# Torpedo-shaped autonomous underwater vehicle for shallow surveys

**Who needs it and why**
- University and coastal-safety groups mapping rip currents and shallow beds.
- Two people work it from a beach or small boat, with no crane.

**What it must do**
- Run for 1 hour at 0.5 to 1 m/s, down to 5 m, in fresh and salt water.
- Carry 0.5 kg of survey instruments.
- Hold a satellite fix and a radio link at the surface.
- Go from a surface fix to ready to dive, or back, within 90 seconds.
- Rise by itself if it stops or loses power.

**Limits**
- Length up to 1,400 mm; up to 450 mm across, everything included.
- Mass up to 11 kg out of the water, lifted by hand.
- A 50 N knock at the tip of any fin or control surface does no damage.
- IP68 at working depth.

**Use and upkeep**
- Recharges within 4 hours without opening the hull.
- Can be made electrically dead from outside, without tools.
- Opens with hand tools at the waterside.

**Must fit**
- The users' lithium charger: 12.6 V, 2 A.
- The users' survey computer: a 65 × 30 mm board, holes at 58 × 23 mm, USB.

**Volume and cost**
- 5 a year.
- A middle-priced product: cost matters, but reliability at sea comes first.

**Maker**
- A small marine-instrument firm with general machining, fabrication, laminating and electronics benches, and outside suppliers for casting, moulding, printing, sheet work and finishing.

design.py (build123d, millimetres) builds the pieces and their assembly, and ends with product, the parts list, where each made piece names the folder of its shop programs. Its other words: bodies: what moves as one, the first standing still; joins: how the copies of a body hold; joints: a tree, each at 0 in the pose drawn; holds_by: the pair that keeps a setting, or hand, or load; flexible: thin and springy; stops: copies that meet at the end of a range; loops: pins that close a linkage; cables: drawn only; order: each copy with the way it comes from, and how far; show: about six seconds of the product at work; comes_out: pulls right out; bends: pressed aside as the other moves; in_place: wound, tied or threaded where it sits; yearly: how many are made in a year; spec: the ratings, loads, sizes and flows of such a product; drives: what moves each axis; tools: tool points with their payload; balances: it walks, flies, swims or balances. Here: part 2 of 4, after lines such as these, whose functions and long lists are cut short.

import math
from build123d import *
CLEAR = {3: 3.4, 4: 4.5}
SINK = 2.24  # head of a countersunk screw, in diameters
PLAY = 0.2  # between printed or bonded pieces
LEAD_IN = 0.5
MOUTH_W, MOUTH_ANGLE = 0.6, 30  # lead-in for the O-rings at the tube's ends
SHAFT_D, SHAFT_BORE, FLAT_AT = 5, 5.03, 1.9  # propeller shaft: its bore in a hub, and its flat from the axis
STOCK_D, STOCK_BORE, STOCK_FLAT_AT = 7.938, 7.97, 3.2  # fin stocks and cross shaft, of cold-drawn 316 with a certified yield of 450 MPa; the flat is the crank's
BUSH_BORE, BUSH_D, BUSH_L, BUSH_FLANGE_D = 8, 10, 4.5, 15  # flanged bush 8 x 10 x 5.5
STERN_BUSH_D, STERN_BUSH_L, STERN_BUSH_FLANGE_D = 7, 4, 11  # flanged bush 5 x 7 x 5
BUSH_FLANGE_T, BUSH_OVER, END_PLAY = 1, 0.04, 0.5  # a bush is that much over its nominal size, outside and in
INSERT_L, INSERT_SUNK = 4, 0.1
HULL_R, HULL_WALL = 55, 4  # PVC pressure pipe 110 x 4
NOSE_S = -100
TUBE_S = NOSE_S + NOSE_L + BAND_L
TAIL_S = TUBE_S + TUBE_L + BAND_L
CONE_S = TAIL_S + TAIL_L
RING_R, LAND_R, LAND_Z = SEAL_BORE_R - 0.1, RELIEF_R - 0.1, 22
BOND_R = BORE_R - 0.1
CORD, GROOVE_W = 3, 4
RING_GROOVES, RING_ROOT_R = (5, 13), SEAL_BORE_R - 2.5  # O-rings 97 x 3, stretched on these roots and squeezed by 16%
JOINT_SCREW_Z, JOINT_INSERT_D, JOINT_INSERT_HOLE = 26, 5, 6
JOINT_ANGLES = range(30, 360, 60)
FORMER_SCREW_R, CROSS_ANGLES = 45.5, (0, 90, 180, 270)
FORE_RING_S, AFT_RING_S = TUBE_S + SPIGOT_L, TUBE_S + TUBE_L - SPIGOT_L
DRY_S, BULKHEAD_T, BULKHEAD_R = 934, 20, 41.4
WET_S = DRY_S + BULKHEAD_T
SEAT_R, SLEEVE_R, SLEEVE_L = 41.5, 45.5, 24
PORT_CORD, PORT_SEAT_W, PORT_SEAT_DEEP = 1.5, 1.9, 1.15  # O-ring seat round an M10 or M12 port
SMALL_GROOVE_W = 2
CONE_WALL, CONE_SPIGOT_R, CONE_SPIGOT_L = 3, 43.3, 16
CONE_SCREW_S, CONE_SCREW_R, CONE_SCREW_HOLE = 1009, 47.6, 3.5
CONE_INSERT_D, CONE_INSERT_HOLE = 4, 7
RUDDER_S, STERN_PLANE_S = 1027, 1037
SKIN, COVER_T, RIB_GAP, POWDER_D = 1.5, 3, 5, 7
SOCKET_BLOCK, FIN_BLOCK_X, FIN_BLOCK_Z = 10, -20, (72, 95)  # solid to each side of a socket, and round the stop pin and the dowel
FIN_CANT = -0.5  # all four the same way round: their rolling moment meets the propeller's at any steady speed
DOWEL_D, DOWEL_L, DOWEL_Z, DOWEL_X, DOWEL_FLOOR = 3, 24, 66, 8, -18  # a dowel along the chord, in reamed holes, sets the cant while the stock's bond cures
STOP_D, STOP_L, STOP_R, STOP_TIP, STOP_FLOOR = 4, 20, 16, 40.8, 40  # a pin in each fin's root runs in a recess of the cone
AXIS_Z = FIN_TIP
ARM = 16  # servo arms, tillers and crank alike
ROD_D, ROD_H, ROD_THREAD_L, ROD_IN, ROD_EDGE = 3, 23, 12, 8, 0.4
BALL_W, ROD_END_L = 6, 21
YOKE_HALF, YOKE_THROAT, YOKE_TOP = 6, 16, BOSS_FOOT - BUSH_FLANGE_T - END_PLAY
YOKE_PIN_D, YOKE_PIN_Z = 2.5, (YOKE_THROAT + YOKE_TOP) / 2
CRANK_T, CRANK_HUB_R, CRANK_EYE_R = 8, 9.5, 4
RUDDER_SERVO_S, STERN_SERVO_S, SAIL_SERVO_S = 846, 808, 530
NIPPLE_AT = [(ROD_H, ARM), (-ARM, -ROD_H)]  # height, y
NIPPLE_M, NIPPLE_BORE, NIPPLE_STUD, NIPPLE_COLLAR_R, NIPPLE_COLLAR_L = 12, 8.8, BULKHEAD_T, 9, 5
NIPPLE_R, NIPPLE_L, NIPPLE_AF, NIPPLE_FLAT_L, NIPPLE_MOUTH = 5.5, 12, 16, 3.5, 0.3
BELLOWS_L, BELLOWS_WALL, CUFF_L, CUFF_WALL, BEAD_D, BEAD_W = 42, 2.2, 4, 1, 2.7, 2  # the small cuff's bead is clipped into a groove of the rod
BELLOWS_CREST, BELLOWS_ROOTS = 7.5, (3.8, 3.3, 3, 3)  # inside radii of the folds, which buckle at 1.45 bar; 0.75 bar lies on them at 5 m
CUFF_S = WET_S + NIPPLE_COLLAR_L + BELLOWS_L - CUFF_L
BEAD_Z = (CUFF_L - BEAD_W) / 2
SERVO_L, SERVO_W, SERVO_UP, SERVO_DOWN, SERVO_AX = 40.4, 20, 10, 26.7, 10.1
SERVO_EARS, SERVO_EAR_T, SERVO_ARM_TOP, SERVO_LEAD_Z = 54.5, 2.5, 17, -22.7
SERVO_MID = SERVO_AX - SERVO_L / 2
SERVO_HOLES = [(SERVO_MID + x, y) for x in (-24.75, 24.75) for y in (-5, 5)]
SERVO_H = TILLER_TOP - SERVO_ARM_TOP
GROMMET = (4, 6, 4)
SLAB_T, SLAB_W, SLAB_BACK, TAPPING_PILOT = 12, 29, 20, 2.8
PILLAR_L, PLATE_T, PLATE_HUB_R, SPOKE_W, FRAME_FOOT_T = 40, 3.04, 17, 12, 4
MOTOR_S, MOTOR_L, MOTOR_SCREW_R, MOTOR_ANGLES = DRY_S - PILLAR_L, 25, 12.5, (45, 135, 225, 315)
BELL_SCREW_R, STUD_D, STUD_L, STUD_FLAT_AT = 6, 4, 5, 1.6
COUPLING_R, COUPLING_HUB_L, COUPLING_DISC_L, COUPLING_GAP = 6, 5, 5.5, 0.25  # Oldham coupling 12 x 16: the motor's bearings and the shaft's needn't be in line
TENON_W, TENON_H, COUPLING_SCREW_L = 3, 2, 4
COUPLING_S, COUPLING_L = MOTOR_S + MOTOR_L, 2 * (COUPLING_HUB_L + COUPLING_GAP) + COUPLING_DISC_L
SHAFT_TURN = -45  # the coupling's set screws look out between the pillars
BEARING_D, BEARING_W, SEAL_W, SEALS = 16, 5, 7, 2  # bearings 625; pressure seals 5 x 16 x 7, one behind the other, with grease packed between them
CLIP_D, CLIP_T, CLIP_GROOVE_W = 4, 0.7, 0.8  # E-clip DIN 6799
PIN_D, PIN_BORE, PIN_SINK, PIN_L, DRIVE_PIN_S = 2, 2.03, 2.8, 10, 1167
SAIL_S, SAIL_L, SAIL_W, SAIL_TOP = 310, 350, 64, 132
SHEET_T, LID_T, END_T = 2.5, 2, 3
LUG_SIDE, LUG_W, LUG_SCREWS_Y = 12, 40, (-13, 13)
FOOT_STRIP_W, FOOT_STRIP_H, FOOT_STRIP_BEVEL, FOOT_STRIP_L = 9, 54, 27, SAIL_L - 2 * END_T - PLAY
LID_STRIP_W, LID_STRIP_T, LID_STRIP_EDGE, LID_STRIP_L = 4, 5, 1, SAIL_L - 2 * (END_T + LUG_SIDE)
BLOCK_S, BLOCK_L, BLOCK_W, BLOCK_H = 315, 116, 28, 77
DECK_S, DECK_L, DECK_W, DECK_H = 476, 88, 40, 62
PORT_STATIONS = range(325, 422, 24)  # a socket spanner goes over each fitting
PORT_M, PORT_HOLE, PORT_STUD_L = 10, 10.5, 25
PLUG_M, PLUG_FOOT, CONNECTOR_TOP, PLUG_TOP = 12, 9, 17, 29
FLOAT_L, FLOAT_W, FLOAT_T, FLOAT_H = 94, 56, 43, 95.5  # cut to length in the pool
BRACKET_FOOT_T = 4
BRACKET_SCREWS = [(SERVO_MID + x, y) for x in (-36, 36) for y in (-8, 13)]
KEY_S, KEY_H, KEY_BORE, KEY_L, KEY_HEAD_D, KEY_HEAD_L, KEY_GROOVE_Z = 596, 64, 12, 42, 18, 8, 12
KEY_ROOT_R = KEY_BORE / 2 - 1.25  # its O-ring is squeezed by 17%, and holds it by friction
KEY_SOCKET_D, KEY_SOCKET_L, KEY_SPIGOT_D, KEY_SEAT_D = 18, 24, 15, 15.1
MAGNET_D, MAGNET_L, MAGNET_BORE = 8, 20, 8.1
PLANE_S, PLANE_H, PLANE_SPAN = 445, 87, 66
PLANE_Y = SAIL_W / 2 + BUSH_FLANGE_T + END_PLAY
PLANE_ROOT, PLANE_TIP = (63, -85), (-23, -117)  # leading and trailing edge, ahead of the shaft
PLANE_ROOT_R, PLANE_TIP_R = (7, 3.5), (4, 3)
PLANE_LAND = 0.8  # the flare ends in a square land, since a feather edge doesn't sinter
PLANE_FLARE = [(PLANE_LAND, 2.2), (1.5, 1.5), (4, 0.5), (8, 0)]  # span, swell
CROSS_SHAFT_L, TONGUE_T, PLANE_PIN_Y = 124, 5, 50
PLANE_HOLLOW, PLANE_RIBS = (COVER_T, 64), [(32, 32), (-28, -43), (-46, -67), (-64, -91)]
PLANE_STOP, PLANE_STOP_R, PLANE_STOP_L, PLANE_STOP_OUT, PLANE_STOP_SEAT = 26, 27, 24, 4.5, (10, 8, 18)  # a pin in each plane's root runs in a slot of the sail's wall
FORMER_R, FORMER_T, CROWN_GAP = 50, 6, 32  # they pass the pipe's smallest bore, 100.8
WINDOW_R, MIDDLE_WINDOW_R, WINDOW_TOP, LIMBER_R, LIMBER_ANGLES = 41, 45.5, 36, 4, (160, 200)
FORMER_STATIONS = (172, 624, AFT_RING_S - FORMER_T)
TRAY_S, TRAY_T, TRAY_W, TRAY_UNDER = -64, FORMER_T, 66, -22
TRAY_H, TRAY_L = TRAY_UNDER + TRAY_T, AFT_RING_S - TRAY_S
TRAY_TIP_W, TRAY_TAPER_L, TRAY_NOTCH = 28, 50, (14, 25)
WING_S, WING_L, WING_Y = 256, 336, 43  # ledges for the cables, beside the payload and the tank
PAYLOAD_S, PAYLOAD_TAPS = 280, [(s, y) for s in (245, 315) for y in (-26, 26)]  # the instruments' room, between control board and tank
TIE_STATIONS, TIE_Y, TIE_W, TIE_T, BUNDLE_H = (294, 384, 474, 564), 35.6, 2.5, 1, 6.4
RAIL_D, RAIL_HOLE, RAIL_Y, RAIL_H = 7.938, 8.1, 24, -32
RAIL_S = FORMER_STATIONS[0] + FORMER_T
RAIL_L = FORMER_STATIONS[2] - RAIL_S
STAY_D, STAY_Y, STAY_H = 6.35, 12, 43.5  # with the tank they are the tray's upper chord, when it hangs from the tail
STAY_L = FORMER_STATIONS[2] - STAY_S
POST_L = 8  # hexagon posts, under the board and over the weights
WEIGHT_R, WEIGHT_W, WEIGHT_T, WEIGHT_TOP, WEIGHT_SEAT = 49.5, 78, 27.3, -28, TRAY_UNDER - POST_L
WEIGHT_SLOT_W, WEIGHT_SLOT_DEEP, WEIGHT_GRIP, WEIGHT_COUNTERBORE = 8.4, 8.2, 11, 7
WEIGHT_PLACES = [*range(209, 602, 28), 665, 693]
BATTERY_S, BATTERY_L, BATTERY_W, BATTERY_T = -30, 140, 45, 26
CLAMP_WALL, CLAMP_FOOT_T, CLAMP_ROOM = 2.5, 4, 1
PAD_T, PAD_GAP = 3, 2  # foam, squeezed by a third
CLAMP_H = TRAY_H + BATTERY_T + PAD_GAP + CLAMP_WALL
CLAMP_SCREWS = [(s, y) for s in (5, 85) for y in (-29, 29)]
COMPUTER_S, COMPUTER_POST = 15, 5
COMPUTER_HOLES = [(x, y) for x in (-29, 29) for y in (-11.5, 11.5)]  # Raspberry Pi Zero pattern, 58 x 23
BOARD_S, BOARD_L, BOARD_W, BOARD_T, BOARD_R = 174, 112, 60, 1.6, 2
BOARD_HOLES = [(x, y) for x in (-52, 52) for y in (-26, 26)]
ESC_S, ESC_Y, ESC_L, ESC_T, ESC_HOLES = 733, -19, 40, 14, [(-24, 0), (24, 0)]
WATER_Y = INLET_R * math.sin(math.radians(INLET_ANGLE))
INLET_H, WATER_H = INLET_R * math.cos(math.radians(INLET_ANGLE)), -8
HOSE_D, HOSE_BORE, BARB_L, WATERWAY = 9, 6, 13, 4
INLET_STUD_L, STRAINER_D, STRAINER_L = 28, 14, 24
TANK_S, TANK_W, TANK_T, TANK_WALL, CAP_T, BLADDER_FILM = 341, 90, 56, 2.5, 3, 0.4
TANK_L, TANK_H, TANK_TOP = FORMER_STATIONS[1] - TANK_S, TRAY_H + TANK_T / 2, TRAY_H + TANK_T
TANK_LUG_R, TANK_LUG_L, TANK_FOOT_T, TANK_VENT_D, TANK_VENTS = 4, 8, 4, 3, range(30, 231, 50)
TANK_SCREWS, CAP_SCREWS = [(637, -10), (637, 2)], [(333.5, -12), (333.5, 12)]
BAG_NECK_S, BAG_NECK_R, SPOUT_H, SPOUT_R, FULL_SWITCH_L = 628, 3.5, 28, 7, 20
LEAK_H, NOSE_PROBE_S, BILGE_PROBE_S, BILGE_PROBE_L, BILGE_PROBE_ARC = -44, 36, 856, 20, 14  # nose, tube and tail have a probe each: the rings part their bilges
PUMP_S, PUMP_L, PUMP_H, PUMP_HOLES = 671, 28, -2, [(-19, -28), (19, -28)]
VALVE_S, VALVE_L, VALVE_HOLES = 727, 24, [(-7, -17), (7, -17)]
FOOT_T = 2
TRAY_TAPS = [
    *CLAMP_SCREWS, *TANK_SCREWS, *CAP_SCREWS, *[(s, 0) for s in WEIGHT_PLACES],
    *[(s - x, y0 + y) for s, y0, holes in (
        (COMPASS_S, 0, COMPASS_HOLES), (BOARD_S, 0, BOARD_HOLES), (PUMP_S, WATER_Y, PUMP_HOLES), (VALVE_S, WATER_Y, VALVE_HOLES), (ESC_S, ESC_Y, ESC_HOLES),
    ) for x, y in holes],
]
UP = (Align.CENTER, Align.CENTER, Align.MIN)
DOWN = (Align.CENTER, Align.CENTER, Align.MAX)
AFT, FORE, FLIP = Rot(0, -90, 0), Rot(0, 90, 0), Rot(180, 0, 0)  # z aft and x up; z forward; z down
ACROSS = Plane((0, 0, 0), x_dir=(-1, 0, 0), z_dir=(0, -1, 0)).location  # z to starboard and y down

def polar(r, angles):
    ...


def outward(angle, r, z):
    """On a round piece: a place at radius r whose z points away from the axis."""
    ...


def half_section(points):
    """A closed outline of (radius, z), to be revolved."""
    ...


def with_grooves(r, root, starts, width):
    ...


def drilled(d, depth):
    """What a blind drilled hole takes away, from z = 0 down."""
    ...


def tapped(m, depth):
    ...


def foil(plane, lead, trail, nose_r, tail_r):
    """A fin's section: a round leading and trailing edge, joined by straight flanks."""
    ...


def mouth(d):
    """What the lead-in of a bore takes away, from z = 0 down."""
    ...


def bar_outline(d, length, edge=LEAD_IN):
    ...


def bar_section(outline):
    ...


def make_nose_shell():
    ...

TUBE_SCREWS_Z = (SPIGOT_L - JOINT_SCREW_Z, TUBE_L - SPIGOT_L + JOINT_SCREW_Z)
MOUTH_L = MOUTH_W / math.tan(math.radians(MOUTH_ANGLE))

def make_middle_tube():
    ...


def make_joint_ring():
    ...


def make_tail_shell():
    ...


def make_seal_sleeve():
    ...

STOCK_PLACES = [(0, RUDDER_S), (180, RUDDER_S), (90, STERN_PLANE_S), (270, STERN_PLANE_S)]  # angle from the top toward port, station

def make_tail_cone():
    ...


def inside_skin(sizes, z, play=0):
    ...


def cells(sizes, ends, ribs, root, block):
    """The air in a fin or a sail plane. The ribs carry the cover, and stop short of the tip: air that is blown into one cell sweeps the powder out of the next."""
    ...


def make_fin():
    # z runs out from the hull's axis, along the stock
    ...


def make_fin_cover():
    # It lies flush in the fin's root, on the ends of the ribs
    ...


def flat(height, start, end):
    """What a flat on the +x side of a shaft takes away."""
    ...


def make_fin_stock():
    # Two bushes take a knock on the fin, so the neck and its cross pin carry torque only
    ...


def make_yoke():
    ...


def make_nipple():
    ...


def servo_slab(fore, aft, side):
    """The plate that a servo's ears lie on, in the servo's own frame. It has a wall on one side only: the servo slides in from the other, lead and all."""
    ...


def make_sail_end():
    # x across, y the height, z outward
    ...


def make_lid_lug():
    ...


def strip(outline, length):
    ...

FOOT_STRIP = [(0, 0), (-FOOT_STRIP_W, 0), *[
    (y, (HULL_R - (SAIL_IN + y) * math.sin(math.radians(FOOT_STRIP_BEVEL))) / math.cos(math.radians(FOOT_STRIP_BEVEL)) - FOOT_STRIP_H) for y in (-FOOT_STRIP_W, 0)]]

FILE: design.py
LID_STRIP = [(0, 0), (-LID_STRIP_W, 0), (-LID_STRIP_W, -LID_STRIP_T), (-LID_STRIP_EDGE, -LID_STRIP_T), (0, LID_STRIP_EDGE - LID_STRIP_T)]


def make_foot_strip():
    return strip(FOOT_STRIP, FOOT_STRIP_L)


def make_lid_strip():
    return strip(LID_STRIP, LID_STRIP_L)


def make_sail_float():
    with BuildPart() as block:
        Box(FLOAT_L, FLOAT_W, FLOAT_T)
    return block.part


KEY_SOCKET_OUTSIDE = [(KEY_SPIGOT_D / 2 - 0.3, 0), (KEY_SPIGOT_D / 2, 0.3), (KEY_SPIGOT_D / 2, SHEET_T), (KEY_SOCKET_D / 2, SHEET_T), (KEY_SOCKET_D / 2, KEY_SOCKET_L)]
KEY_SOCKET_INSIDE = [(KEY_BORE / 2 + MOUTH_W, 0), (KEY_BORE / 2, MOUTH_L), (KEY_BORE / 2, KEY_SOCKET_L)]
KEY_R = (KEY_BORE - PLAY) / 2
KEY_OUTSIDE = [(KEY_R - LEAD_IN, KEY_L), (KEY_R, KEY_L - LEAD_IN), (KEY_R, 0), (KEY_HEAD_D / 2, 0), (KEY_HEAD_D / 2, -KEY_HEAD_L)]


def make_key_socket():
    # z runs inward from the sail's outer face. It is open at both ends, so that the key traps no water
    with BuildPart() as seat:
        revolve(half_section([*KEY_SOCKET_OUTSIDE, *KEY_SOCKET_INSIDE[::-1]]), Axis.Z)
    return seat.part


def make_key():
    groove = with_grooves(KEY_R, KEY_ROOT_R, [KEY_GROOVE_Z], SMALL_GROOVE_W)
    with BuildPart() as key:
        revolve(bar_section([*KEY_OUTSIDE[:2], *groove[::-1], *KEY_OUTSIDE[2:]]), Axis.Z)
        with Locations((0, 0, KEY_L)):  # the magnet is bonded in, and lies over the reed switch
            add(drilled(MAGNET_BORE, MAGNET_L), mode=Mode.SUBTRACT)
    return key.part


def saddle(length, width, height):
    """A block that lies on the tube's crown. x is 0 at its fore end, z at its top."""
    with BuildPart() as block:
        Box(length, width, height - HULL_R / 2, align=(Align.MAX, Align.CENTER, Align.MAX))
        with Locations((0, 0, -height)):
            Cylinder(HULL_R, 3 * length, rotation=(0, 90, 0), mode=Mode.SUBTRACT)
    return block.part


BLOCK_PORTS = [(BLOCK_S - s, 0) for s in PORT_STATIONS]
DECK_TAPS = [(DECK_S - SAIL_SERVO_S - x, y) for x, y in BRACKET_SCREWS]


def make_port_block():
    with BuildPart() as block:
        add(saddle(BLOCK_L, BLOCK_W, BLOCK_H))
        with Locations(*BLOCK_PORTS):  # M10, two diameters deep, each with the seat for its O-ring
            CounterBoreHole(PORT_M / 2, PORT_M / 2 + PORT_SEAT_W, PORT_SEAT_DEEP)
    return block.part


def make_sail_deck():
    with BuildPart() as deck:
        add(saddle(DECK_L, DECK_W, DECK_H))
        with Locations(*DECK_TAPS):
            Hole(1.5)
    return deck.part


def make_servo_bracket():
    # x aft, z to starboard and y down, as its servo lies
    drop, reach = PLANE_H - DECK_H, SERVO_EARS / 2 + 2
    with BuildPart() as bracket:
        add(servo_slab(SERVO_MID + reach, SERVO_MID - reach, 1))
        with Locations((SERVO_MID, SLAB_BACK, 0)):
            Box(2 * reach, drop - SLAB_BACK, SLAB_T, align=(Align.CENTER, Align.MIN, Align.MAX))
        with BuildSketch(Plane.XZ.offset(-drop)):
            with Locations((SERVO_MID, -2.5)):
                RectangleRounded(82, 31, 4)
            with Locations(*[(x, -y) for x, y in BRACKET_SCREWS]):
                Circle(CLEAR[3] / 2, mode=Mode.SUBTRACT)
        extrude(amount=BRACKET_FOOT_T)
    return bracket.part


TONGUE_L = CROSS_SHAFT_L / 2 - PLANE_Y


def plane_sizes(span):
    return [a + (b - a) * span / PLANE_SPAN for a, b in zip(PLANE_ROOT + PLANE_ROOT_R, PLANE_TIP + PLANE_TIP_R)]


def tongue_way():
    with BuildSketch() as way:
        Circle((STOCK_D + PLAY) / 2)
        Rectangle(2 * STOCK_D, TONGUE_T + PLAY, mode=Mode.INTERSECT)
    return way.sketch


def make_sail_plane():
    # z runs out from the root, along the shaft
    def station(span, swell):
        lead, trail, nose_r, tail_r = plane_sizes(span)
        return foil(Plane.XY.offset(span), lead + swell / 2, trail - swell / 2, nose_r + swell, tail_r + swell)

    with BuildPart() as plane:
        loft([station(*row) for row in (*PLANE_FLARE, (PLANE_SPAN, 0))], ruled=True)
        fillet(plane.edges().group_by(Axis.Z)[-1], 2)
        extrude(station(*PLANE_FLARE[0]), amount=PLANE_LAND, dir=(0, 0, -1))
        extrude(tongue_way(), amount=TONGUE_L + 1, mode=Mode.SUBTRACT)  # socket, keyed by the shaft's tongue
        with Locations(Pos(0, 0, PLANE_PIN_Y - PLANE_Y) * Rot(90, 0, 0)):  # a spring pin keeps it on
            Hole(PIN_D / 2)
        block = [(-SOCKET_BLOCK, 0), (SOCKET_BLOCK, 0), (SOCKET_BLOCK, PLANE_SPAN), (-SOCKET_BLOCK, PLANE_SPAN)]
        add(cells(plane_sizes, PLANE_HOLLOW, PLANE_RIBS, lambda x: 0, block), mode=Mode.SUBTRACT)
        extrude(inside_skin(plane_sizes, COVER_T), amount=COVER_T, dir=(0, 0, -1), mode=Mode.SUBTRACT)  # seat of the cover
        with Locations((-PLANE_STOP_R, 0, COVER_T)):  # solid seat of the stop pin, which is bonded in; the cells beside it stay open at the root
            Box(*PLANE_STOP_SEAT, align=UP)
        with Locations((-PLANE_STOP_R, 0, 0)):
            Cylinder((STOP_D + PLAY) / 2, PLANE_STOP_L - PLANE_STOP_OUT, align=UP, mode=Mode.SUBTRACT)
    return plane.part


def make_plane_cover():
    # It lies flush in the plane's root, on the ends of the ribs
    with BuildPart() as cover:
        extrude(inside_skin(plane_sizes, COVER_T, PLAY / 2), amount=COVER_T, dir=(0, 0, -1))
        chamfer(cover.edges().group_by(Axis.Z)[-1], LEAD_IN)
        extrude(tongue_way(), amount=COVER_T, mode=Mode.SUBTRACT)
        with Locations((-PLANE_STOP_R, 0, 0)):  # passes the stop pin
            Cylinder((STOP_D + PLAY) / 2, COVER_T, align=UP, mode=Mode.SUBTRACT)
    return cover.part


CRANK_Z = SERVO_ARM_TOP - CRANK_T / 2
CROSS_SHAFT_FLAT = (STOCK_FLAT_AT, CROSS_SHAFT_L / 2 + CRANK_Z - CRANK_T / 2, CROSS_SHAFT_L / 2 + CRANK_Z + CRANK_T / 2)
TONGUE_FLATS = [(TONGUE_T / 2, 0, TONGUE_L), (TONGUE_T / 2, CROSS_SHAFT_L - TONGUE_L, CROSS_SHAFT_L)]
CROSS_SHAFT_PINS = (CROSS_SHAFT_L / 2 - PLANE_PIN_Y, CROSS_SHAFT_L / 2 + PLANE_PIN_Y)


def make_cross_shaft():
    with BuildPart() as shaft:
        revolve(bar_section(bar_outline(STOCK_D, CROSS_SHAFT_L)), Axis.Z)
        add(flat(*CROSS_SHAFT_FLAT), mode=Mode.SUBTRACT)
        with PolarLocations(0, 2):
            for sizes in TONGUE_FLATS:
                add(flat(*sizes), mode=Mode.SUBTRACT)
        with Locations(*[outward(0, 0, z) for z in CROSS_SHAFT_PINS]):
            Hole(PIN_D / 2, STOCK_D)
    return shaft.part


def make_crank():
    with BuildPart() as crank:
        extrude(foil(Plane.XY.rotated((0, 0, -90)), CRANK_HUB_R, -ARM - CRANK_EYE_R, CRANK_HUB_R, CRANK_EYE_R), amount=CRANK_T / 2, both=True)
        Hole(STOCK_BORE / 2)
        with Locations(Pos(0, 0, CRANK_T / 2), FLIP * Pos(0, 0, CRANK_T / 2)):
            add(mouth(STOCK_BORE), mode=Mode.SUBTRACT)
        with Locations((0, ARM)):
            Hole(1.5)
        Cylinder(2, CRANK_HUB_R + 1, rotation=(90, 0, 0), align=UP, mode=Mode.SUBTRACT)
    return crank.part


# ---------------------------------------------------------------- Equipment tray

TRAY_ROUND, TIE_HOLE = 3.5, 3.4
TIE_HOLES = [(s, side * (TIE_Y - 1.1)) for s in TIE_STATIONS for side in (-1, 1)]


def make_tray():
    # x is 0 at the tip and runs forward
    tip, half, (notch_y, notch_l) = TRAY_TIP_W / 2, TRAY_W / 2, TRAY_NOTCH
    with BuildPart() as tray:
        with BuildSketch() as outline:
            Polygon((0, -tip), (0, tip), (-TRAY_TAPER_L, half), (notch_l - TRAY_L, half), (notch_l - TRAY_L, notch_y), (-TRAY_L, notch_y),
                    (-TRAY_L, -half), (-TRAY_TAPER_L, -half), align=None)  # the notch passes the inlet hose
            with Locations((TRAY_S - WING_S, 0)):
                Rectangle(WING_L, 2 * WING_Y, align=(Align.MAX, Align.CENTER))
            fillet(outline.vertices().filter_by(lambda v: v.X > 1 - TRAY_L), TRAY_ROUND)
            with Locations(*[(TRAY_S - s, y) for s, y in [*TRAY_TAPS, *PAYLOAD_TAPS]]):
                Circle(1.5, mode=Mode.SUBTRACT)
            with Locations(*[(TRAY_S - s, y) for s, y in TIE_HOLES]):
                Circle(TIE_HOLE / 2, mode=Mode.SUBTRACT)
        extrude(amount=TRAY_T)
    return tray.part


RAILS_AT = [(RAIL_H, y) for y in (-RAIL_Y, RAIL_Y)]
STAYS_AT = [(STAY_H, y) for y in (-STAY_Y, STAY_Y)]
FORMER_ROUND = 2.1


def former_outline(window_r, gap=0, limbers=LIMBER_ANGLES):
    """x up, y across. The tray lies on the sill of the window, and bilge water passes the limber holes."""
    with BuildSketch() as window:
        Circle(window_r)
        split(bisect_by=Plane.YZ.offset(TRAY_UNDER))
        if not gap:
            split(bisect_by=Plane.YZ.offset(WINDOW_TOP), keep=Keep.BOTTOM)
        fillet(window.vertices().filter_by(lambda v: abs(v.Y) > 1), FORMER_ROUND)
    with BuildSketch() as outline:
        Circle(FORMER_R)
        add(window.sketch, mode=Mode.SUBTRACT)
        for place in polar(FORMER_R, limbers):
            with Locations(place):
                Circle(LIMBER_R, mode=Mode.SUBTRACT)
        if gap:
            Rectangle(2 * FORMER_R, gap, align=(Align.MIN, Align.CENTER), mode=Mode.SUBTRACT)
            fillet(outline.vertices().filter_by(lambda v: v.X > 0), FORMER_ROUND)
    return outline.sketch


def make_fore_former():
    # Open at the crown, where the sail's leads pass as the tube slides on
    with BuildPart() as former:
        extrude(former_outline(WINDOW_R, CROWN_GAP), amount=FORMER_T)
        with Locations(*[(*p, FORMER_T) for p in RAILS_AT]):
            CounterSinkHole(CLEAR[4] / 2, SINK * 2, counter_sink_angle=90)
    return former.part


def make_aft_former():
    with BuildPart() as former:
        extrude(former_outline(WINDOW_R, limbers=()), amount=FORMER_T)
        for m, places in ((4, RAILS_AT), (3, STAYS_AT)):
            with Locations(*[(*p, FORMER_T) for p in places]):
                CounterSinkHole(CLEAR[m] / 2, SINK * m / 2, counter_sink_angle=90)
        with Locations(*polar(FORMER_SCREW_R, CROSS_ANGLES)):
            Hole(CLEAR[3] / 2)
    return former.part


def make_middle_former():
    with BuildPart() as former:
        extrude(former_outline(MIDDLE_WINDOW_R), amount=FORMER_T)
        with Locations(*RAILS_AT):
            Hole(RAIL_HOLE / 2)
        with Locations(*[(*p, FORMER_T) for p in RAILS_AT]):
            add(mouth(RAIL_HOLE), mode=Mode.SUBTRACT)
        with Locations(*STAYS_AT):
            Hole(CLEAR[3] / 2)
    return former.part


ROD_TAP = 8


def tapped_rod(d, length, m):
    with BuildPart() as rod:
        Cylinder(d / 2, length, align=UP)
        with Locations(FLIP, Pos(0, 0, length)):
            add(tapped(m, ROD_TAP), mode=Mode.SUBTRACT)
    return rod.part


def make_rail():
    return tapped_rod(RAIL_D, RAIL_L, 4)


def make_stay():
    return tapped_rod(STAY_D, STAY_L, 3)


def weight_outline():
    """x up, y across."""
    with BuildSketch() as outline:
        Circle(WEIGHT_R)
        with Locations((WEIGHT_TOP, 0)):
            Rectangle(WEIGHT_R, WEIGHT_W, align=(Align.MAX, Align.CENTER), mode=Mode.INTERSECT)
    return outline.sketch


def make_trim_weight():
    with BuildPart() as weight:
        with BuildSketch():
            add(weight_outline())
            with Locations((WEIGHT_TOP, -RAIL_Y), (WEIGHT_TOP, RAIL_Y)):
                Rectangle(2 * WEIGHT_SLOT_DEEP, WEIGHT_SLOT_W, mode=Mode.SUBTRACT)
        extrude(amount=WEIGHT_T / 2, both=True)
        with Locations(outward(180, WEIGHT_R, 0)):
            CounterBoreHole(CLEAR[3] / 2, WEIGHT_COUNTERBORE / 2, WEIGHT_R + WEIGHT_SEAT - WEIGHT_GRIP)
        with Locations(outward(0, WEIGHT_TOP, 0)):  # seat on its post
            Hole(WEIGHT_COUNTERBORE / 2, WEIGHT_TOP - WEIGHT_SEAT)
    return weight.part


def tank_section(inset=0):
    """x up, y across; z runs aft from the tank's mouth."""
    with BuildSketch() as section:
        with Locations((TANK_H, 0)):
            SlotOverall(TANK_W - 2 * inset, TANK_T - 2 * inset, rotation=90)
    return section.sketch


def tank_lug(hole, length):
    with BuildPart() as lug:
        with BuildSketch():
            Circle(TANK_LUG_R)
            Rectangle(STAY_H - TANK_TOP + 1, 2 * TANK_LUG_R, align=(Align.MAX, Align.CENTER))
            Circle(hole / 2, mode=Mode.SUBTRACT)
        extrude(amount=length)
    return lug.part


def tank_foot(screws, root):
    """A foot on the tray, from the wall at z = root out to its two screws."""
    (s, y0), (_, y1) = screws
    reach, edge = s - TANK_S - root, 4.5
    with BuildPart() as foot:
        with Locations((TRAY_H + TANK_FOOT_T / 2, (y0 + y1) / 2, root + (reach + math.copysign(edge, reach)) / 2)):
            Box(TANK_FOOT_T, y1 - y0 + 2 * edge, abs(reach) + edge)
        with Locations(*[Pos(TRAY_H, y, s - TANK_S) * Rot(0, 90, 0) for y in (y0, y1)]):
            Hole(CLEAR[3] / 2)
    return foot.part


def make_ballast_tank():
    # It bears the bladder's pressure, and sets the litre that it holds
    with BuildPart() as tank:
        extrude(tank_section(), amount=TANK_L)
        extrude(tank_section(TANK_WALL), amount=TANK_L - TANK_WALL, mode=Mode.SUBTRACT)
        chamfer(tank.faces().sort_by(Axis.Z)[0].inner_wires()[0].edges(), LEAD_IN)
        with Locations((STAY_H, 0)):
            add(tank_lug(TAPPING_PILOT, TANK_LUG_L))
        with Locations(*[(*p, TANK_L - TANK_LUG_L) for p in STAYS_AT]):
            add(tank_lug(CLEAR[3], TANK_LUG_L))
        add(tank_foot(TANK_SCREWS, TANK_L))
        with Locations((WATER_H, WATER_Y, TANK_L)):
            Hole(BAG_NECK_R + PLAY, TANK_WALL)
        with Locations(*[outward(0, TANK_TOP, z) for z in TANK_VENTS]):  # the air round the bladder leaves here
            Hole(TANK_VENT_D / 2, TANK_WALL)
    return tank.part


def make_tank_cap():
    with BuildPart() as cap:
        extrude(tank_section(), amount=-CAP_T)
        extrude(tank_section(TANK_WALL + PLAY), amount=CAP_T)
        with Locations((STAY_H, 0, -CAP_T)):
            add(tank_lug(TAPPING_PILOT + 1, CAP_T))
        add(tank_foot(CAP_SCREWS, -CAP_T))
        with Locations((SPOUT_H, 0)):
            Hole(SPOUT_R + PLAY)
    return cap.part


BATTERY_MID = BATTERY_S + BATTERY_L / 2


def make_battery_clamp():
    room, top = (BATTERY_L + CLAMP_ROOM, BATTERY_W + CLAMP_ROOM), CLAMP_H - TRAY_H
    with BuildPart() as clamp:
        with BuildSketch():
            RectangleRounded(room[0] + 2 * CLAMP_WALL, room[1] + 2 * CLAMP_WALL, 3)
        extrude(amount=top)
        with BuildSketch():
            with Locations(*[(BATTERY_MID - s, 0) for s in {s for s, y in CLAMP_SCREWS}]):
                RectangleRounded(14, TRAY_W - 1, 3)
            with Locations(*[(BATTERY_MID - s, y) for s, y in CLAMP_SCREWS]):
                Circle(CLEAR[3] / 2, mode=Mode.SUBTRACT)
        extrude(amount=CLAMP_FOOT_T)
        Box(*room, BATTERY_T + PAD_GAP, align=UP, mode=Mode.SUBTRACT)
        with BuildSketch(Plane.XZ):  # air windows
            with Locations((0, BATTERY_T / 2 + 2)):
                with GridLocations(44, 0, 3, 1):
                    RectangleRounded(34, 14, 4)
        extrude(amount=room[1], both=True, mode=Mode.SUBTRACT)
        with BuildSketch(Plane.XY.offset(top)):  # way out for the leads
            with Locations((10 - BATTERY_L / 2, -12)):
                RectangleRounded(14, 18, 3)
        extrude(amount=-CLAMP_WALL, mode=Mode.SUBTRACT)
        with Locations(*[(BATTERY_MID - COMPUTER_S + x, y, top) for x, y in COMPUTER_HOLES]):
            Cylinder(3, COMPUTER_POST, align=UP)
            with Locations((0, 0, COMPUTER_POST)):
                Hole(0.9, COMPUTER_POST + 1)
    return clamp.part


def make_control_board():
    with BuildPart() as board:
        with BuildSketch():
            RectangleRounded(BOARD_L, BOARD_W, BOARD_R)
            with Locations(*BOARD_HOLES):
                Circle(1.6, mode=Mode.SUBTRACT)
        extrude(amount=BOARD_T)
    return board.part


# ---------------------------------------------------------------- Bought units

def make_servo_case():
    with BuildPart() as case:
        with BuildSketch(Plane.XY.offset(-SERVO_DOWN)):
            with Locations((SERVO_MID, 0)):
                RectangleRounded(SERVO_L, SERVO_W, 1)
        extrude(amount=SERVO_DOWN + SERVO_UP)
        with BuildSketch():
            with Locations((SERVO_MID, 0)):
                RectangleRounded(SERVO_EARS, SERVO_W, 1.5)
            with Locations(*SERVO_HOLES):
                Circle(2.2, mode=Mode.SUBTRACT)
        extrude(amount=SERVO_EAR_T)
        with BuildSketch(Plane.XY.offset(SERVO_UP)):  # collar and gear cover
            Circle(6.5)
            with Locations((-8, 0)):
                Circle(5)
        extrude(amount=1.6)
        with Locations((0, 0, SERVO_UP + 1.6)):
            Hole(3, 6)
        with Locations((SERVO_AX, 0, SERVO_LEAD_Z)):
            Box(*GROMMET, align=(Align.MIN, Align.CENTER, Align.CENTER))
    return case.part


def make_servo_output():
    with BuildPart() as output:
        with Locations((0, 0, SERVO_UP - 4.3)):  # spline
            Cylinder(2.95, 7, align=UP)
        extrude(foil(Plane.XY.offset(SERVO_ARM_TOP).rotated((0, 0, -90)), 5.5, -ARM - 3.5, 5.5, 3.5), amount=-4.5)  # aluminium arm, tapped M3
        with Locations((0, ARM, SERVO_ARM_TOP)):
            Hole(1.5)
        with Locations((0, 0, SERVO_ARM_TOP)):  # its screw
            Cylinder(2.75, 1.8, align=UP)
    return output.part


def make_rod_end_body():
    # the shank points to +x, the ball's bore runs along z
    with BuildPart() as body:
        Cylinder(6, 4.5)
        fillet(body.edges().filter_by(GeomType.CIRCLE), 0.6)
        with BuildSketch(Plane.YZ.offset(ROD_END_L)):
            Circle(3.25)
        extrude(amount=5 - ROD_END_L)
        with BuildSketch(Plane.YZ.offset(ROD_END_L)):
            RegularPolygon(3.5, 6, major_radius=False)
        extrude(amount=-3)
        with Locations(Pos(ROD_END_L, 0, 0) * Rot(0, 90, 0)):
            Hole(1.5, 10)
        Sphere(4, mode=Mode.SUBTRACT)
        with Locations(Pos(0, 0, -2.9), Pos(0, 0, 2.9) * FLIP):  # the shank is relieved beside the ball
            Cylinder(12, 1, align=DOWN, mode=Mode.SUBTRACT)
    return body.part


def make_rod_end_ball():
    with BuildPart() as ball:
        Sphere(3.97)
        Box(8, 8, BALL_W, mode=Mode.INTERSECT)
        Hole(1.5)
    return ball.part

def make_bellows():
    cuff, grip, end = NIPPLE_L - NIPPLE_COLLAR_L, ROD_D / 2, BELLOWS_L - CUFF_L
    radii = [NIPPLE_R, *[r for root in (*BELLOWS_ROOTS, grip) for r in (BELLOWS_CREST, root)]]
    inner = [(NIPPLE_R, 0), *[(r, cuff + (end - CUFF_WALL - cuff) * k / (len(radii) - 1)) for k, r in enumerate(radii)]]
    with BuildPart() as bellows:
        revolve(half_section([*inner, (grip, end), (grip + CUFF_WALL, end), *[(r + BELLOWS_WALL, z) for r, z in inner[::-1]]]), Axis.Z)
    return bellows.part


def make_bellows_cuff():
    r = ROD_D / 2
    with BuildPart() as cuff:
        revolve(half_section([(r, 0), *with_grooves(r, BEAD_D / 2, [BEAD_Z], BEAD_W), (r, CUFF_L), (r + CUFF_WALL, CUFF_L), (r + CUFF_WALL, 0)]), Axis.Z)
    return cuff.part


BELL_SCREWS = polar(BELL_SCREW_R, (90, 270))


def make_motor_base():
    with BuildPart() as base:
        Cylinder(20, 4, align=UP)
        Cylinder(8, MOTOR_L - 5, align=UP)  # bearing tube
        Hole(4.05)
        with Locations(*[Pos(*p) * FLIP for p in polar(MOTOR_SCREW_R, MOTOR_ANGLES)]):
            Hole(1.5, 4)
    return base.part


def make_motor_windings():
    with BuildPart() as stator:
        with Locations((0, 0, 12.5)):
            Cylinder(20, 10)
            Cylinder(19, 15)
            Hole(8)
            with PolarLocations(17, 12):
                Box(12, 1.6, 15, mode=Mode.SUBTRACT)
    return stator.part


def make_motor_bell():
    with BuildPart() as bell:
        revolve(half_section([(0, 0.5), (4, 0.5), (4, 21), (9, 21), (9, 22.5), (20.25, 22.5), (20.25, 4.5), (23.2, 4.5), (23.2, 23.4), (22.6, 24), (9, 24),
                              (9, MOTOR_L), (STUD_D / 2, MOTOR_L), (STUD_D / 2, MOTOR_L + STUD_L), (0, MOTOR_L + STUD_L)]), Axis.Z)
        with BuildSketch(Plane.XY.offset(MOTOR_L)):  # air windows
            with PolarLocations(15, 6):
                RectangleRounded(9, 9, 2)
        extrude(amount=-3, mode=Mode.SUBTRACT)
        with Locations(*[(*p, MOTOR_L) for p in BELL_SCREWS]):
            Hole(1.5, 4)
        add(flat(STUD_FLAT_AT, MOTOR_L + LEAD_IN, MOTOR_L + STUD_L), mode=Mode.SUBTRACT)
    return bell.part


def coupling_hub(shaft_d):
    """Its tenon and its set screw lie along x."""
    with BuildPart() as hub:
        Cylinder(COUPLING_R, COUPLING_HUB_L + TENON_H, align=UP)
        chamfer(hub.edges().group_by(Axis.Z)[0], 0.3)
        with Locations(*[(0, side * (TENON_W + COUPLING_R) / 2, COUPLING_HUB_L) for side in (-1, 1)]):
            Box(2 * COUPLING_R, COUPLING_R, TENON_H, align=UP, mode=Mode.SUBTRACT)
        Hole((shaft_d + SHAFT_BORE - SHAFT_D) / 2)
        with Locations(outward(0, 0, COUPLING_HUB_L / 2)):
            Cylinder(1.5, COUPLING_R, align=UP, mode=Mode.SUBTRACT)
    return hub.part


def make_coupling_disc():
    with BuildPart() as disc:
        Cylinder(COUPLING_R, COUPLING_DISC_L)
        with Locations(Pos(0, 0, COUPLING_DISC_L / 2), Rot(0, 0, 90) * FLIP * Pos(0, 0, COUPLING_DISC_L / 2)):  # the hubs' tenons slide in these
            Box(2 * COUPLING_R, TENON_W + 0.04, TENON_H, align=DOWN, mode=Mode.SUBTRACT)
    return disc.part


def make_lip_seal():
    r, rim = SHAFT_D / 2, BEARING_D / 2
    with BuildPart() as seal:  # its open side, with the garter spring, faces the water; the case backs the short lip
        revolve(half_section([(rim - 0.4, 0), (rim, 0.7), (rim, 6.3), (rim - 0.4, SEAL_W), (6.7, SEAL_W), (6.5, 2.5), (r + 2.2, 2.5),
                              (r + 2.4, 4.6), (r + 1.2, 4.6), (r, 3.5), (r + 0.5, 2), (r + 0.5, 0)]), Axis.Z)
    return seal.part


def make_bearing_inner():
    with BuildPart() as ring:
        Cylinder(4.25, BEARING_W, align=UP)
        Hole(SHAFT_D / 2)
    return ring.part


def make_bearing_outer():
    rim = BEARING_D / 2
    with BuildPart() as ring:
        revolve(half_section([(4.3, 0.3), (6.5, 0.3), (6.5, 0), (rim, 0), (rim, BEARING_W), (6.5, BEARING_W), (6.5, BEARING_W - 0.3), (4.3, BEARING_W - 0.3)]), Axis.Z)
    return ring.part


def flanged_bush(bore, d, length, flange):
    with BuildPart() as bush:
        Cylinder((d + BUSH_OVER) / 2, length, align=DOWN)
        chamfer(bush.edges().group_by(Axis.Z)[0], 0.3)
        Cylinder(flange / 2, BUSH_FLANGE_T, align=UP)
        Hole((bore + BUSH_OVER) / 2)
    return bush.part


def barb(start):
    """A hose tail along z, for a hose of 6 mm bore."""
    r = HOSE_BORE / 2
    with BuildPart() as tail:
        revolve(bar_section([(r, start), *[p for k in (5, 9) for p in ((r, start + k), (r + 0.3, start + k), (r - 0.2, start + k + 3.9))], (r - 0.2, start + BARB_L)]), Axis.Z)
    return tail.part


def port_fitting(height, stud=PORT_STUD_L):
    """An M10 stud under a hexagon of 16, which squeezes the port's O-ring."""
    with BuildPart() as fitting:
        with BuildSketch():
            RegularPolygon(8, 6, major_radius=False)
        extrude(amount=height)
        Cylinder(PORT_M / 2, stud, align=DOWN)
        chamfer(fitting.edges().group_by(Axis.Z)[0], 0.6)
    return fitting.part


def make_inlet_barb():
    with BuildPart() as fitting:
        add(port_fitting(5, INLET_STUD_L))
        add(barb(5))
        Hole(WATERWAY / 2)
    return fitting.part


def make_strainer():
    nut_l = INLET_STUD_L - BULKHEAD_T
    with BuildPart() as strainer:
        Cylinder(STRAINER_D / 2, STRAINER_L, align=UP)
        chamfer(strainer.edges().group_by(Axis.Z)[-1], LEAD_IN)
        Cylinder(PORT_M / 2, STRAINER_L - 1, align=UP, mode=Mode.SUBTRACT)
        with Locations((0, 0, nut_l + 1)):
            with PolarLocations(0, 6, 0, 180):
                Box(2 * STRAINER_D, 0.3, STRAINER_L - nut_l - 3, align=UP, mode=Mode.SUBTRACT)
    return strainer.part


def make_connector():
    with BuildPart() as fitting:
        add(port_fitting(7))
        Cylinder(PLUG_M / 2, CONNECTOR_TOP, align=UP)
        with BuildSketch(Plane.XY.offset(CONNECTOR_TOP)):  # the well for the contacts, with its key
            Circle(4.2)
            with Locations((4, 0)):
                Rectangle(2, 1.5, mode=Mode.SUBTRACT)
        extrude(amount=-6, mode=Mode.SUBTRACT)
    return fitting.part


def locking_sleeve(tail):
    """What screws on a connector: its cap, or a plug with the tail for its leads."""
    with BuildPart() as plug:
        with Locations((0, 0, PLUG_FOOT)):
            Cylinder(7.5, CONNECTOR_TOP + 3 - PLUG_FOOT, align=UP)
        chamfer(plug.edges().filter_by(GeomType.CIRCLE), 0.6)
        if tail:
            with Locations((0, 0, PLUG_TOP)):
                Cylinder(5, PLUG_TOP - CONNECTOR_TOP, align=DOWN)
        Cylinder(PLUG_M / 2, CONNECTOR_TOP, align=UP, mode=Mode.SUBTRACT)
    return plug.part


def make_depth_sensor():
    with BuildPart() as sensor:
        add(port_fitting(7))
        Cylinder(7, 11, align=UP)
        with Locations((0, 0, 11)):
            Hole(1.6, 2)
    return sensor.part


def make_relief_valve():
    with BuildPart() as valve:
        add(port_fitting(6))
        Cylinder(7.5, 18, align=UP)
        Cylinder(2.5, PORT_STUD_L, align=DOWN, mode=Mode.SUBTRACT)
        with Locations(*[outward(a, 7.5, 12) for a in CROSS_ANGLES]):
            Hole(1.5, 3)
        with Locations((0, 0, 18)):  # takes the vacuum pump's hose
            Hole(3, 3)
    return valve.part


def make_full_switch():
    with BuildPart() as switch:
        add(port_fitting(6, 2 * CAP_T))
        Cylinder(SPOUT_R, FULL_SWITCH_L, align=UP)
        Cylinder(1, 2 * CAP_T, align=DOWN, mode=Mode.SUBTRACT)
    return switch.part


def make_bilge_probe():
    r = BOND_R + PLAY
    with BuildPart() as probe:
        revolve(half_section([(r, 0), (r, BILGE_PROBE_L), (r - 3, BILGE_PROBE_L), (r - 3, 0)]), Axis.Z, BILGE_PROBE_ARC)
    return probe.part


PUMP_DROP, WATER_RISE = PUMP_H - TRAY_H, WATER_H - TRAY_H
PUMP_SHAFT = Pos(0, 0, PUMP_DROP) * Rot(90, 0, 0)  # z runs along the shaft, from the head to the motor
PUMP_MOTOR_L = 44


def make_pump_body():
    with BuildPart() as pump:
        with BuildSketch(Plane.XZ):  # gear head
            RectangleRounded(PUMP_L, 2 * PUMP_DROP, 3, align=(Align.CENTER, Align.MIN))
        extrude(amount=10, both=True)
        with Locations(PUMP_SHAFT):
            Cylinder(PUMP_DROP - 0.2, PUMP_MOTOR_L, align=UP)
        with Locations((0, 0, 2 * PUMP_DROP)):  # bypass valve
            Cylinder(4.5, 9, align=UP)
        with BuildSketch():
            with Locations((0, PUMP_HOLES[0][1])):
                RectangleRounded(48, 12, 3)
            with Locations(*PUMP_HOLES):
                Circle(CLEAR[3] / 2, mode=Mode.SUBTRACT)
        extrude(amount=FOOT_T)
        with Locations(*[Pos(0, 0, WATER_RISE) * way for way in (FORE, AFT)]):
            add(barb(PUMP_L / 2))
        with Locations(Pos(0, 0, WATER_RISE) * FORE):
            Hole(WATERWAY / 2)
        with Locations(PUMP_SHAFT):
            Cylinder(7.1, 8.2, mode=Mode.SUBTRACT)
            Cylinder(1.2, PUMP_MOTOR_L, align=UP, mode=Mode.SUBTRACT)
    return pump.part


def make_pump_rotor():
    with BuildPart() as rotor:
        with BuildSketch():
            Circle(5)
            with PolarLocations(5.5, 10):
                Trapezoid(2, 3, 78, rotation=-90)
        extrude(amount=4, both=True)
        Cylinder(1.15, PUMP_MOTOR_L + 1, align=UP)
    return rotor.part


VALVE_TOP = 42


def make_valve():
    with BuildPart() as valve:
        Box(VALVE_L, 20, 16, align=UP)
        Cylinder(10, VALVE_TOP, align=UP)  # coil
        with BuildSketch():
            with Locations((0, -15)):
                Rectangle(VALVE_L, 12)
            with Locations(*VALVE_HOLES):
                Circle(CLEAR[3] / 2, mode=Mode.SUBTRACT)
        extrude(amount=FOOT_T)
        with Locations(*[Pos(0, 0, WATER_RISE) * way for way in (FORE, AFT)]):
            add(barb(VALVE_L / 2))
        with Locations(Pos(0, 0, WATER_RISE) * FORE):
            Hole(WATERWAY / 2)
    return valve.part


def make_bladder():
    end, neck_end = TANK_L - TANK_WALL, BAG_NECK_S - TANK_S
    with BuildPart() as bladder:
        with BuildSketch(Plane.XY.offset(CAP_T)):
            add(tank_section(TANK_WALL))
        extrude(amount=end - CAP_T)
        with BuildSketch(Plane.XY.offset(CAP_T + BLADDER_FILM)):
            add(tank_section(TANK_WALL + BLADDER_FILM))
        extrude(amount=end - CAP_T - 2 * BLADDER_FILM, mode=Mode.SUBTRACT)
        with Locations((WATER_H, WATER_Y, neck_end)):
            Cylinder(BAG_NECK_R, neck_end - end, align=DOWN)
            add(barb(0))
            Cylinder(WATERWAY / 2, 2 * BARB_L, mode=Mode.SUBTRACT)
        with Locations((SPOUT_H, 0)):  # takes the full switch, and bleeds the air
            Cylinder(SPOUT_R, 2 * CAP_T)
            Cylinder(PORT_M / 2, 4 * CAP_T, mode=Mode.SUBTRACT)
    return bladder.part


def hose(*corners):
    """A silicone hose through (station, height) corners, in the plane of the water line."""
    with BuildPart() as tube:
        with BuildLine(Plane.XZ) as path:
            points = [(corners[0][0] - s, h - corners[0][1]) for s, h in corners]
            FilletPolyline(*points, radius=30) if len(points) > 2 else Line(*points)
        with BuildSketch(Plane.YZ):
            Circle(HOSE_D / 2)
            Circle(HOSE_BORE / 2, mode=Mode.SUBTRACT)
        sweep(path=path.wire())
    return tube.part


INLET_HOSE = [(VALVE_S + VALVE_L / 2, WATER_H), (758, WATER_H), (775, -15.5), (795, -15.5), (850, INLET_H), (DRY_S - 5, INLET_H)]
PUMP_HOSE = [(PUMP_S + PUMP_L / 2, WATER_H), (VALVE_S - VALVE_L / 2, WATER_H)]
BLADDER_HOSE = [(BAG_NECK_S, WATER_H), (PUMP_S - PUMP_L / 2, WATER_H)]


def make_inlet_hose():
    return hose(*INLET_HOSE)


def make_pump_hose():
    return hose(*PUMP_HOSE)


def make_bladder_hose():
    return hose(*BLADDER_HOSE)


def band(bore, width):
    """A closed clip, with its ear."""
    with BuildPart() as clip:
        Cylinder(bore / 2 + 0.5, width)
        with Locations((bore / 2 + 1, 0)):
            Box(2, 3, width)
        Hole(bore / 2)
    return clip.part


def make_cable_tie():
    # x runs outward from its hole, y up from the tray's underside
    with BuildPart() as tie:
        with BuildSketch() as bundle:
            Rectangle(WING_Y - TIE_Y, TRAY_T + BUNDLE_H, align=Align.MIN)
            fillet(bundle.vertices().group_by(Axis.Y)[-1], 2.5)
            inside = bundle.sketch_local
            offset(amount=TIE_T)
            with Locations((WING_Y - TIE_Y, TRAY_T + 2)):  # ratchet head
                Rectangle(3.6, 4.4, align=(Align.MIN, Align.CENTER))
            add(inside, mode=Mode.SUBTRACT)
        extrude(amount=TIE_W / 2, both=True)
    return tie.part


def make_battery_pad():
    with BuildPart() as pad:
        Box(80, 20, PAD_T, align=DOWN)
    return pad.part


def make_battery():
    with BuildPart() as pack:
        Box(BATTERY_L, BATTERY_W, BATTERY_T, align=UP)
        fillet(pack.edges().filter_by(Axis.X), 2)
    return pack.part


def make_computer():
    with BuildPart() as computer:
        with BuildSketch():
            RectangleRounded(65, 30, 3)
            with Locations(*COMPUTER_HOLES):
                Circle(1.35, mode=Mode.SUBTRACT)
        extrude(amount=1.4)
        for x, y, *size in ((5, 0, 15, 15, 2.6), (-12, 0, 12, 12, 2.8), (25, 0, 12, 12, 2.7), (0, 11.5, 51, 5, 9.9), (-21, -12.5, 8, 5, 4), (-9, -12.5, 8, 5, 4)):
            with Locations((x, y)):  # processor, radio, memory card, header and two USB sockets
                Box(*size, align=UP)
    return computer.part


def module(length, width, height, holes=(), ears=(0, 0)):
    """A cased or potted module, with ears where it has screw holes."""
    with BuildPart() as case:
        with BuildSketch():
            RectangleRounded(length, width, 1.5)
        extrude(amount=height)
        chamfer(case.edges().group_by(Axis.Z)[-1], 0.6)
        if holes:
            with BuildSketch():
                RectangleRounded(*ears, 2)
                with Locations(*holes):
                    Circle(CLEAR[3] / 2, mode=Mode.SUBTRACT)
            extrude(amount=FOOT_T)
    return case.part


def make_motor_controller():
    with BuildPart() as controller:
        add(module(ESC_L, 26, ESC_T, ESC_HOLES, (56, 10)))
        with Locations((0, 0, ESC_T)):  # cooling fins
            with GridLocations(0, 4, 1, 6):
                Box(30, 1.2, 6, align=UP)
    return controller.part


# ---------------------------------------------------------------- Standard parts

def shank(d, length):
    return [(0, -length), (0.38 * d, -length), (d / 2, 0.12 * d - length)]


def socketed(outline, top, key):
    with BuildPart() as screw:
        revolve(half_section([*outline, (0, top)]), Axis.Z)
        with BuildSketch(Plane.XY.offset(top)):
            RegularPolygon(key / 2, 6, major_radius=False)
        extrude(amount=-0.65 * key, mode=Mode.SUBTRACT)
    return screw.part


def cap_screw(d, length):
    r = {3: 2.75, 4: 3.5}[d]
    return socketed([*shank(d, length), (d / 2, 0), (r, 0), (r, 0.9 * d), (r - 0.1 * d, d)], d, {3: 2.5, 4: 3}[d])


def sunk_screw(d, length):
    r = SINK * d / 2
    return socketed([*shank(d, length), (d / 2, d / 2 - r), (r, 0)], 0, {3: 2, 4: 2.5}[d])


def set_screw(d, length):
    return socketed([*shank(d, length), (d / 2, 0)], 0, d / 2)


def threaded_rod(d, length):
    with BuildPart() as rod:
        revolve(half_section([*shank(d, length), (d / 2, 0), (0, 0)]), Axis.Z)
    return rod.part


def tapping_screw(d, length):
    r, high = 0.95 * d, 0.83 * d
    with BuildPart() as screw:
        revolve(half_section([(0, -length), (0.1 * d, -length), (d / 2, 0.8 * d - length), (d / 2, 0), (r, 0), (r, 0.55 * high), (0.68 * r, high), (0, high)]), Axis.Z)
        with Locations((0, 0, high)):
            with PolarLocations(0, 2, 0, 180):
                Box(d, 0.22 * d, 0.5 * high, align=DOWN, mode=Mode.SUBTRACT)
    return screw.part


def nut(d, across, height, collar=0):
    with BuildPart() as hexagon:
        with BuildSketch():
            RegularPolygon(across / 2, 6, major_radius=False)
        extrude(amount=height)
        if collar:
            with Locations((0, 0, height)):
                Cone(0.47 * across, 0.4 * across, collar, align=UP)
        Hole(d / 2)
    return hexagon.part


def standoff(d, across, length, stud):
    with BuildPart() as post:
        with BuildSketch():
            RegularPolygon(across / 2, 6, major_radius=False, rotation=30)
        extrude(amount=length)
        Cylinder(d / 2, stud, align=DOWN)
        with Locations((0, 0, length)):
            Hole(d / 2, stud)
    return post.part


def o_ring(bore, cord):
    with BuildPart() as ring:
        Torus((bore + cord) / 2, cord / 2)
    return ring.part


def sleeve(bore, d, length, align):
    with BuildPart() as ring:
        Cylinder(d / 2, length, align=align)
        Hole(bore / 2)
    return ring.part


def pin(d, length, edge=0.2):
    with BuildPart() as dowel:
        revolve(bar_section(bar_outline(d, length, edge)), Axis.Z)
    return dowel.part


def spring_pin(d, length):
    with BuildPart() as roll:
        add(pin(d, length))
        Hole(0.3 * d)
        Box(0.2, d, length, align=(Align.CENTER, Align.MIN, Align.MIN), mode=Mode.SUBTRACT)
    return roll.part


def make_e_clip():
    with BuildPart() as clip:
        with BuildSketch():
            Circle(4.5)
            Circle(CLIP_D / 2, mode=Mode.SUBTRACT)
            Rectangle(5, 3.34, align=(Align.MIN, Align.CENTER), mode=Mode.SUBTRACT)
        extrude(amount=CLIP_T)
    return clip.part


# ---------------------------------------------------------------- Places

def spot(s, y=0, h=0):
    return [-s, y, AXIS_Z + h]


def at(s, y=0, h=0):
    return Pos(*spot(s, y, h))


def radial(s, angle, r):
    """z points out of the hull, at an angle from the top toward port."""
    return at(s) * Rot(-angle, 0, 0) * Pos(0, 0, r)


def on_circle(s, r, angles, way=Rot()):
    return [at(s) * AFT * Pos(*p) * way for p in polar(r, angles)]


RINGS = [at(FORE_RING_S) * FORE, at(AFT_RING_S) * AFT]
YOKES = [at(RUDDER_S), at(STERN_PLANE_S) * ACROSS]
SAIL_SHAFT = at(PLANE_S, 0, PLANE_H) * ACROSS
PLANES = [at(PLANE_S, side * PLANE_Y, PLANE_H) * Rot(-90 * side, 0, 0) for side in (-1, 1)]
SERVOS = [at(RUDDER_SERVO_S) * Pos(0, 0, SERVO_H), at(STERN_SERVO_S) * ACROSS * Pos(0, 0, SERVO_H), at(SAIL_SERVO_S, 0, PLANE_H) * ACROSS]
EYE = Pos(0, ARM, SERVO_ARM_TOP + BALL_W / 2)
HALF_TURN = Rot(0, 0, 180)
ROD_ENDS = [  # for each linkage: at the servo, then at the tiller or crank
    SERVOS[0] * EYE * HALF_TURN, YOKES[0] * Pos(0, ARM, ROD_H),
    SERVOS[1] * EYE, YOKES[1] * Pos(0, ARM, ROD_H) * HALF_TURN,
    SERVOS[2] * EYE * HALF_TURN, SAIL_SHAFT * EYE,
]
SAIL_LINK_L = 60
NIPPLES = [at(WET_S) * AFT * Pos(*p) for p in NIPPLE_AT]
INLET = at(DRY_S, WATER_Y, INLET_H) * FORE
PORTS = [at(s, 0, BLOCK_H) for s in PORT_STATIONS]
PUMP = at(PUMP_S, WATER_Y, TRAY_H)
SPUN, MOTOR_SPUN = AFT * Rot(0, 0, SHAFT_TURN), AFT * Rot(0, 0, SHAFT_TURN + 90)
HUBS = [at(COUPLING_S) * MOTOR_SPUN, at(COUPLING_S + COUPLING_L) * SPUN * FLIP]
FINS = [radial(s, a, 0) * Rot(0, 0, FIN_CANT) for a, s in STOCK_PLACES]
SAIL_MID = SAIL_S + SAIL_L / 2
SAIL_ENDS = [at(SAIL_S + END_T) * Rot(0, 90, 90), at(SAIL_S + SAIL_L - END_T) * Rot(0, -90, -90)]
LUG_STATIONS = (SAIL_S + END_T + LUG_SIDE / 2, SAIL_S + SAIL_L - END_T - LUG_SIDE / 2)
FORE_FORMER, AFT_FORMER = at(RAIL_S) * FORE * HALF_TURN, at(FORMER_STATIONS[2]) * AFT
HOSE_CLIPS = [(s + 3.5 * way, h) for route in (BLADDER_HOSE, PUMP_HOSE, INLET_HOSE) for (s, h), way in ((route[0], 1), (route[-1], -1))]
GPS_S, RADIO_S = 360, 590
KEY = at(KEY_S, SAIL_W / 2, KEY_H) * Rot(90, 0, 0)
TANK = at(TANK_S) * AFT
CUFFS = [at(CUFF_S) * AFT * Pos(*p) for p in NIPPLE_AT]
UNIT_SCREWS = [p for p in TRAY_TAPS if p not in [*CLAMP_SCREWS, *TANK_SCREWS, *CAP_SCREWS, *[(s, 0) for s in WEIGHT_PLACES], *[(BOARD_S - x, y) for x, y in BOARD_HOLES]]]

if __name__ == "__main__":
    fin, stock, yoke, plane, ring = make_fin(), make_fin_stock(), make_yoke(), make_sail_plane(), make_joint_ring()
    servo_case, servo_output, rod_end, ball = make_servo_case(), make_servo_output(), make_rod_end_body(), make_rod_end_ball()
    nipple, bellows, cuff, clip, inner, outer = make_nipple(), make_bellows(), make_bellows_cuff(), make_e_clip(), make_bearing_inner(), make_bearing_outer()
    sail_end, lug, rail, stay, weight, tie = make_sail_end(), make_lid_lug(), make_rail(), make_stay(), make_trim_weight(), make_cable_tie()
    connector, plug, stop_pin, yoke_pin = make_connector(), locking_sleeve(True), pin(STOP_D, STOP_L, 0.4), spring_pin(YOKE_PIN_D, 2 * YOKE_HALF)
    bush, stern_bush = flanged_bush(BUSH_BORE, BUSH_D, BUSH_L, BUSH_FLANGE_D), flanged_bush(SHAFT_D, STERN_BUSH_D, STERN_BUSH_L, STERN_BUSH_FLANGE_D)
    cap = {size: cap_screw(*size) for size in ((3, 6), (3, 8), (3, 10), (3, 16), (3, 20), (4, 14))}
    sunk = {size: sunk_screw(*size) for size in ((3, 12), (4, 12))}
    joint_screw, cone_screw, joint_insert, cone_insert = set_screw(4, 8), set_screw(3, 8), sleeve(4, JOINT_INSERT_D, INSERT_L, DOWN), sleeve(3, CONE_INSERT_D, INSERT_L, DOWN)
    grub, ear_screw, computer_screw = set_screw(4, 6), tapping_screw(3.5, 9.5), tapping_screw(2.2, 6.5)
    hull_o_ring, bulkhead_o_ring, nipple_o_ring, port_o_ring = o_ring(2 * RING_ROOT_R, CORD), o_ring(78, CORD), o_ring(12, PORT_CORD), o_ring(10, PORT_CORD)
    jam_nut, pillar, post, washer = nut(3, 5.5, 2.4), standoff(4, 7, PILLAR_L, 8), standoff(3, 5.5, POST_L, 6), sleeve(4.3, 9, 0.8, UP)
    plane_pin, dowel, hose_clip, hub_screw = spring_pin(PIN_D, PIN_L), pin(DOWEL_D, DOWEL_L, 0.3), band(HOSE_D, 5), set_screw(3, COUPLING_SCREW_L)
    fin_cover, plane_cover, foot_strip, lid_strip = make_fin_cover(), make_plane_cover(), make_foot_strip(), make_lid_strip()
    seal, bilge_probe, plane_stop = make_lip_seal(), make_bilge_probe(), pin(STOP_D, PLANE_STOP_L, 0.4)
    bellows_clip, cuff_clip = band(2 * (NIPPLE_R + BELLOWS_WALL), 2.5), band(ROD_D + 2 * CUFF_WALL, BEAD_W)
    assembly = Compound(children=[
        at(NOSE_S) * AFT * make_nose_shell(),  # Nose shell-1
        RINGS[0] * ring,  # Fore ring-1
        at(TUBE_S) * AFT * make_middle_tube(),  # Middle tube-1
        RINGS[1] * ring,  # Aft ring-1
        at(TAIL_S) * AFT * make_tail_shell(),  # Tail shell-1
        at(WET_S - SLEEVE_L) * AFT * make_seal_sleeve(),  # Seal sleeve-1
        at(CONE_S) * AFT * make_tail_cone(),  # Tail cone-1
        *[place * Pos(0, 0, z + GROOVE_W / 2) * hull_o_ring for place in RINGS for z in RING_GROOVES],  # Hull O-ring
        *[radial(TUBE_S + z, a, LAND_R - INSERT_SUNK) * joint_insert for z in TUBE_SCREWS_Z for a in JOINT_ANGLES],  # Joint insert
        *[radial(TUBE_S + z, a, HULL_R - 0.3) * joint_screw for z in TUBE_SCREWS_Z for a in JOINT_ANGLES],  # Joint screw
        *[radial(CONE_SCREW_S, a, CONE_SPIGOT_R - INSERT_SUNK) * cone_insert for a in CROSS_ANGLES],  # Cone insert
        *[radial(CONE_SCREW_S, a, CONE_SCREW_R) * cone_screw for a in CROSS_ANGLES],  # Cone screw
        *[place * fin for place in FINS],  # Fin
        *[place * fin_cover for place in FINS],  # Fin cover
        *[radial(s, a, 0) * outward(0, DOWEL_X - DOWEL_L, DOWEL_Z) * dowel for a, s in STOCK_PLACES],  # Fin pin
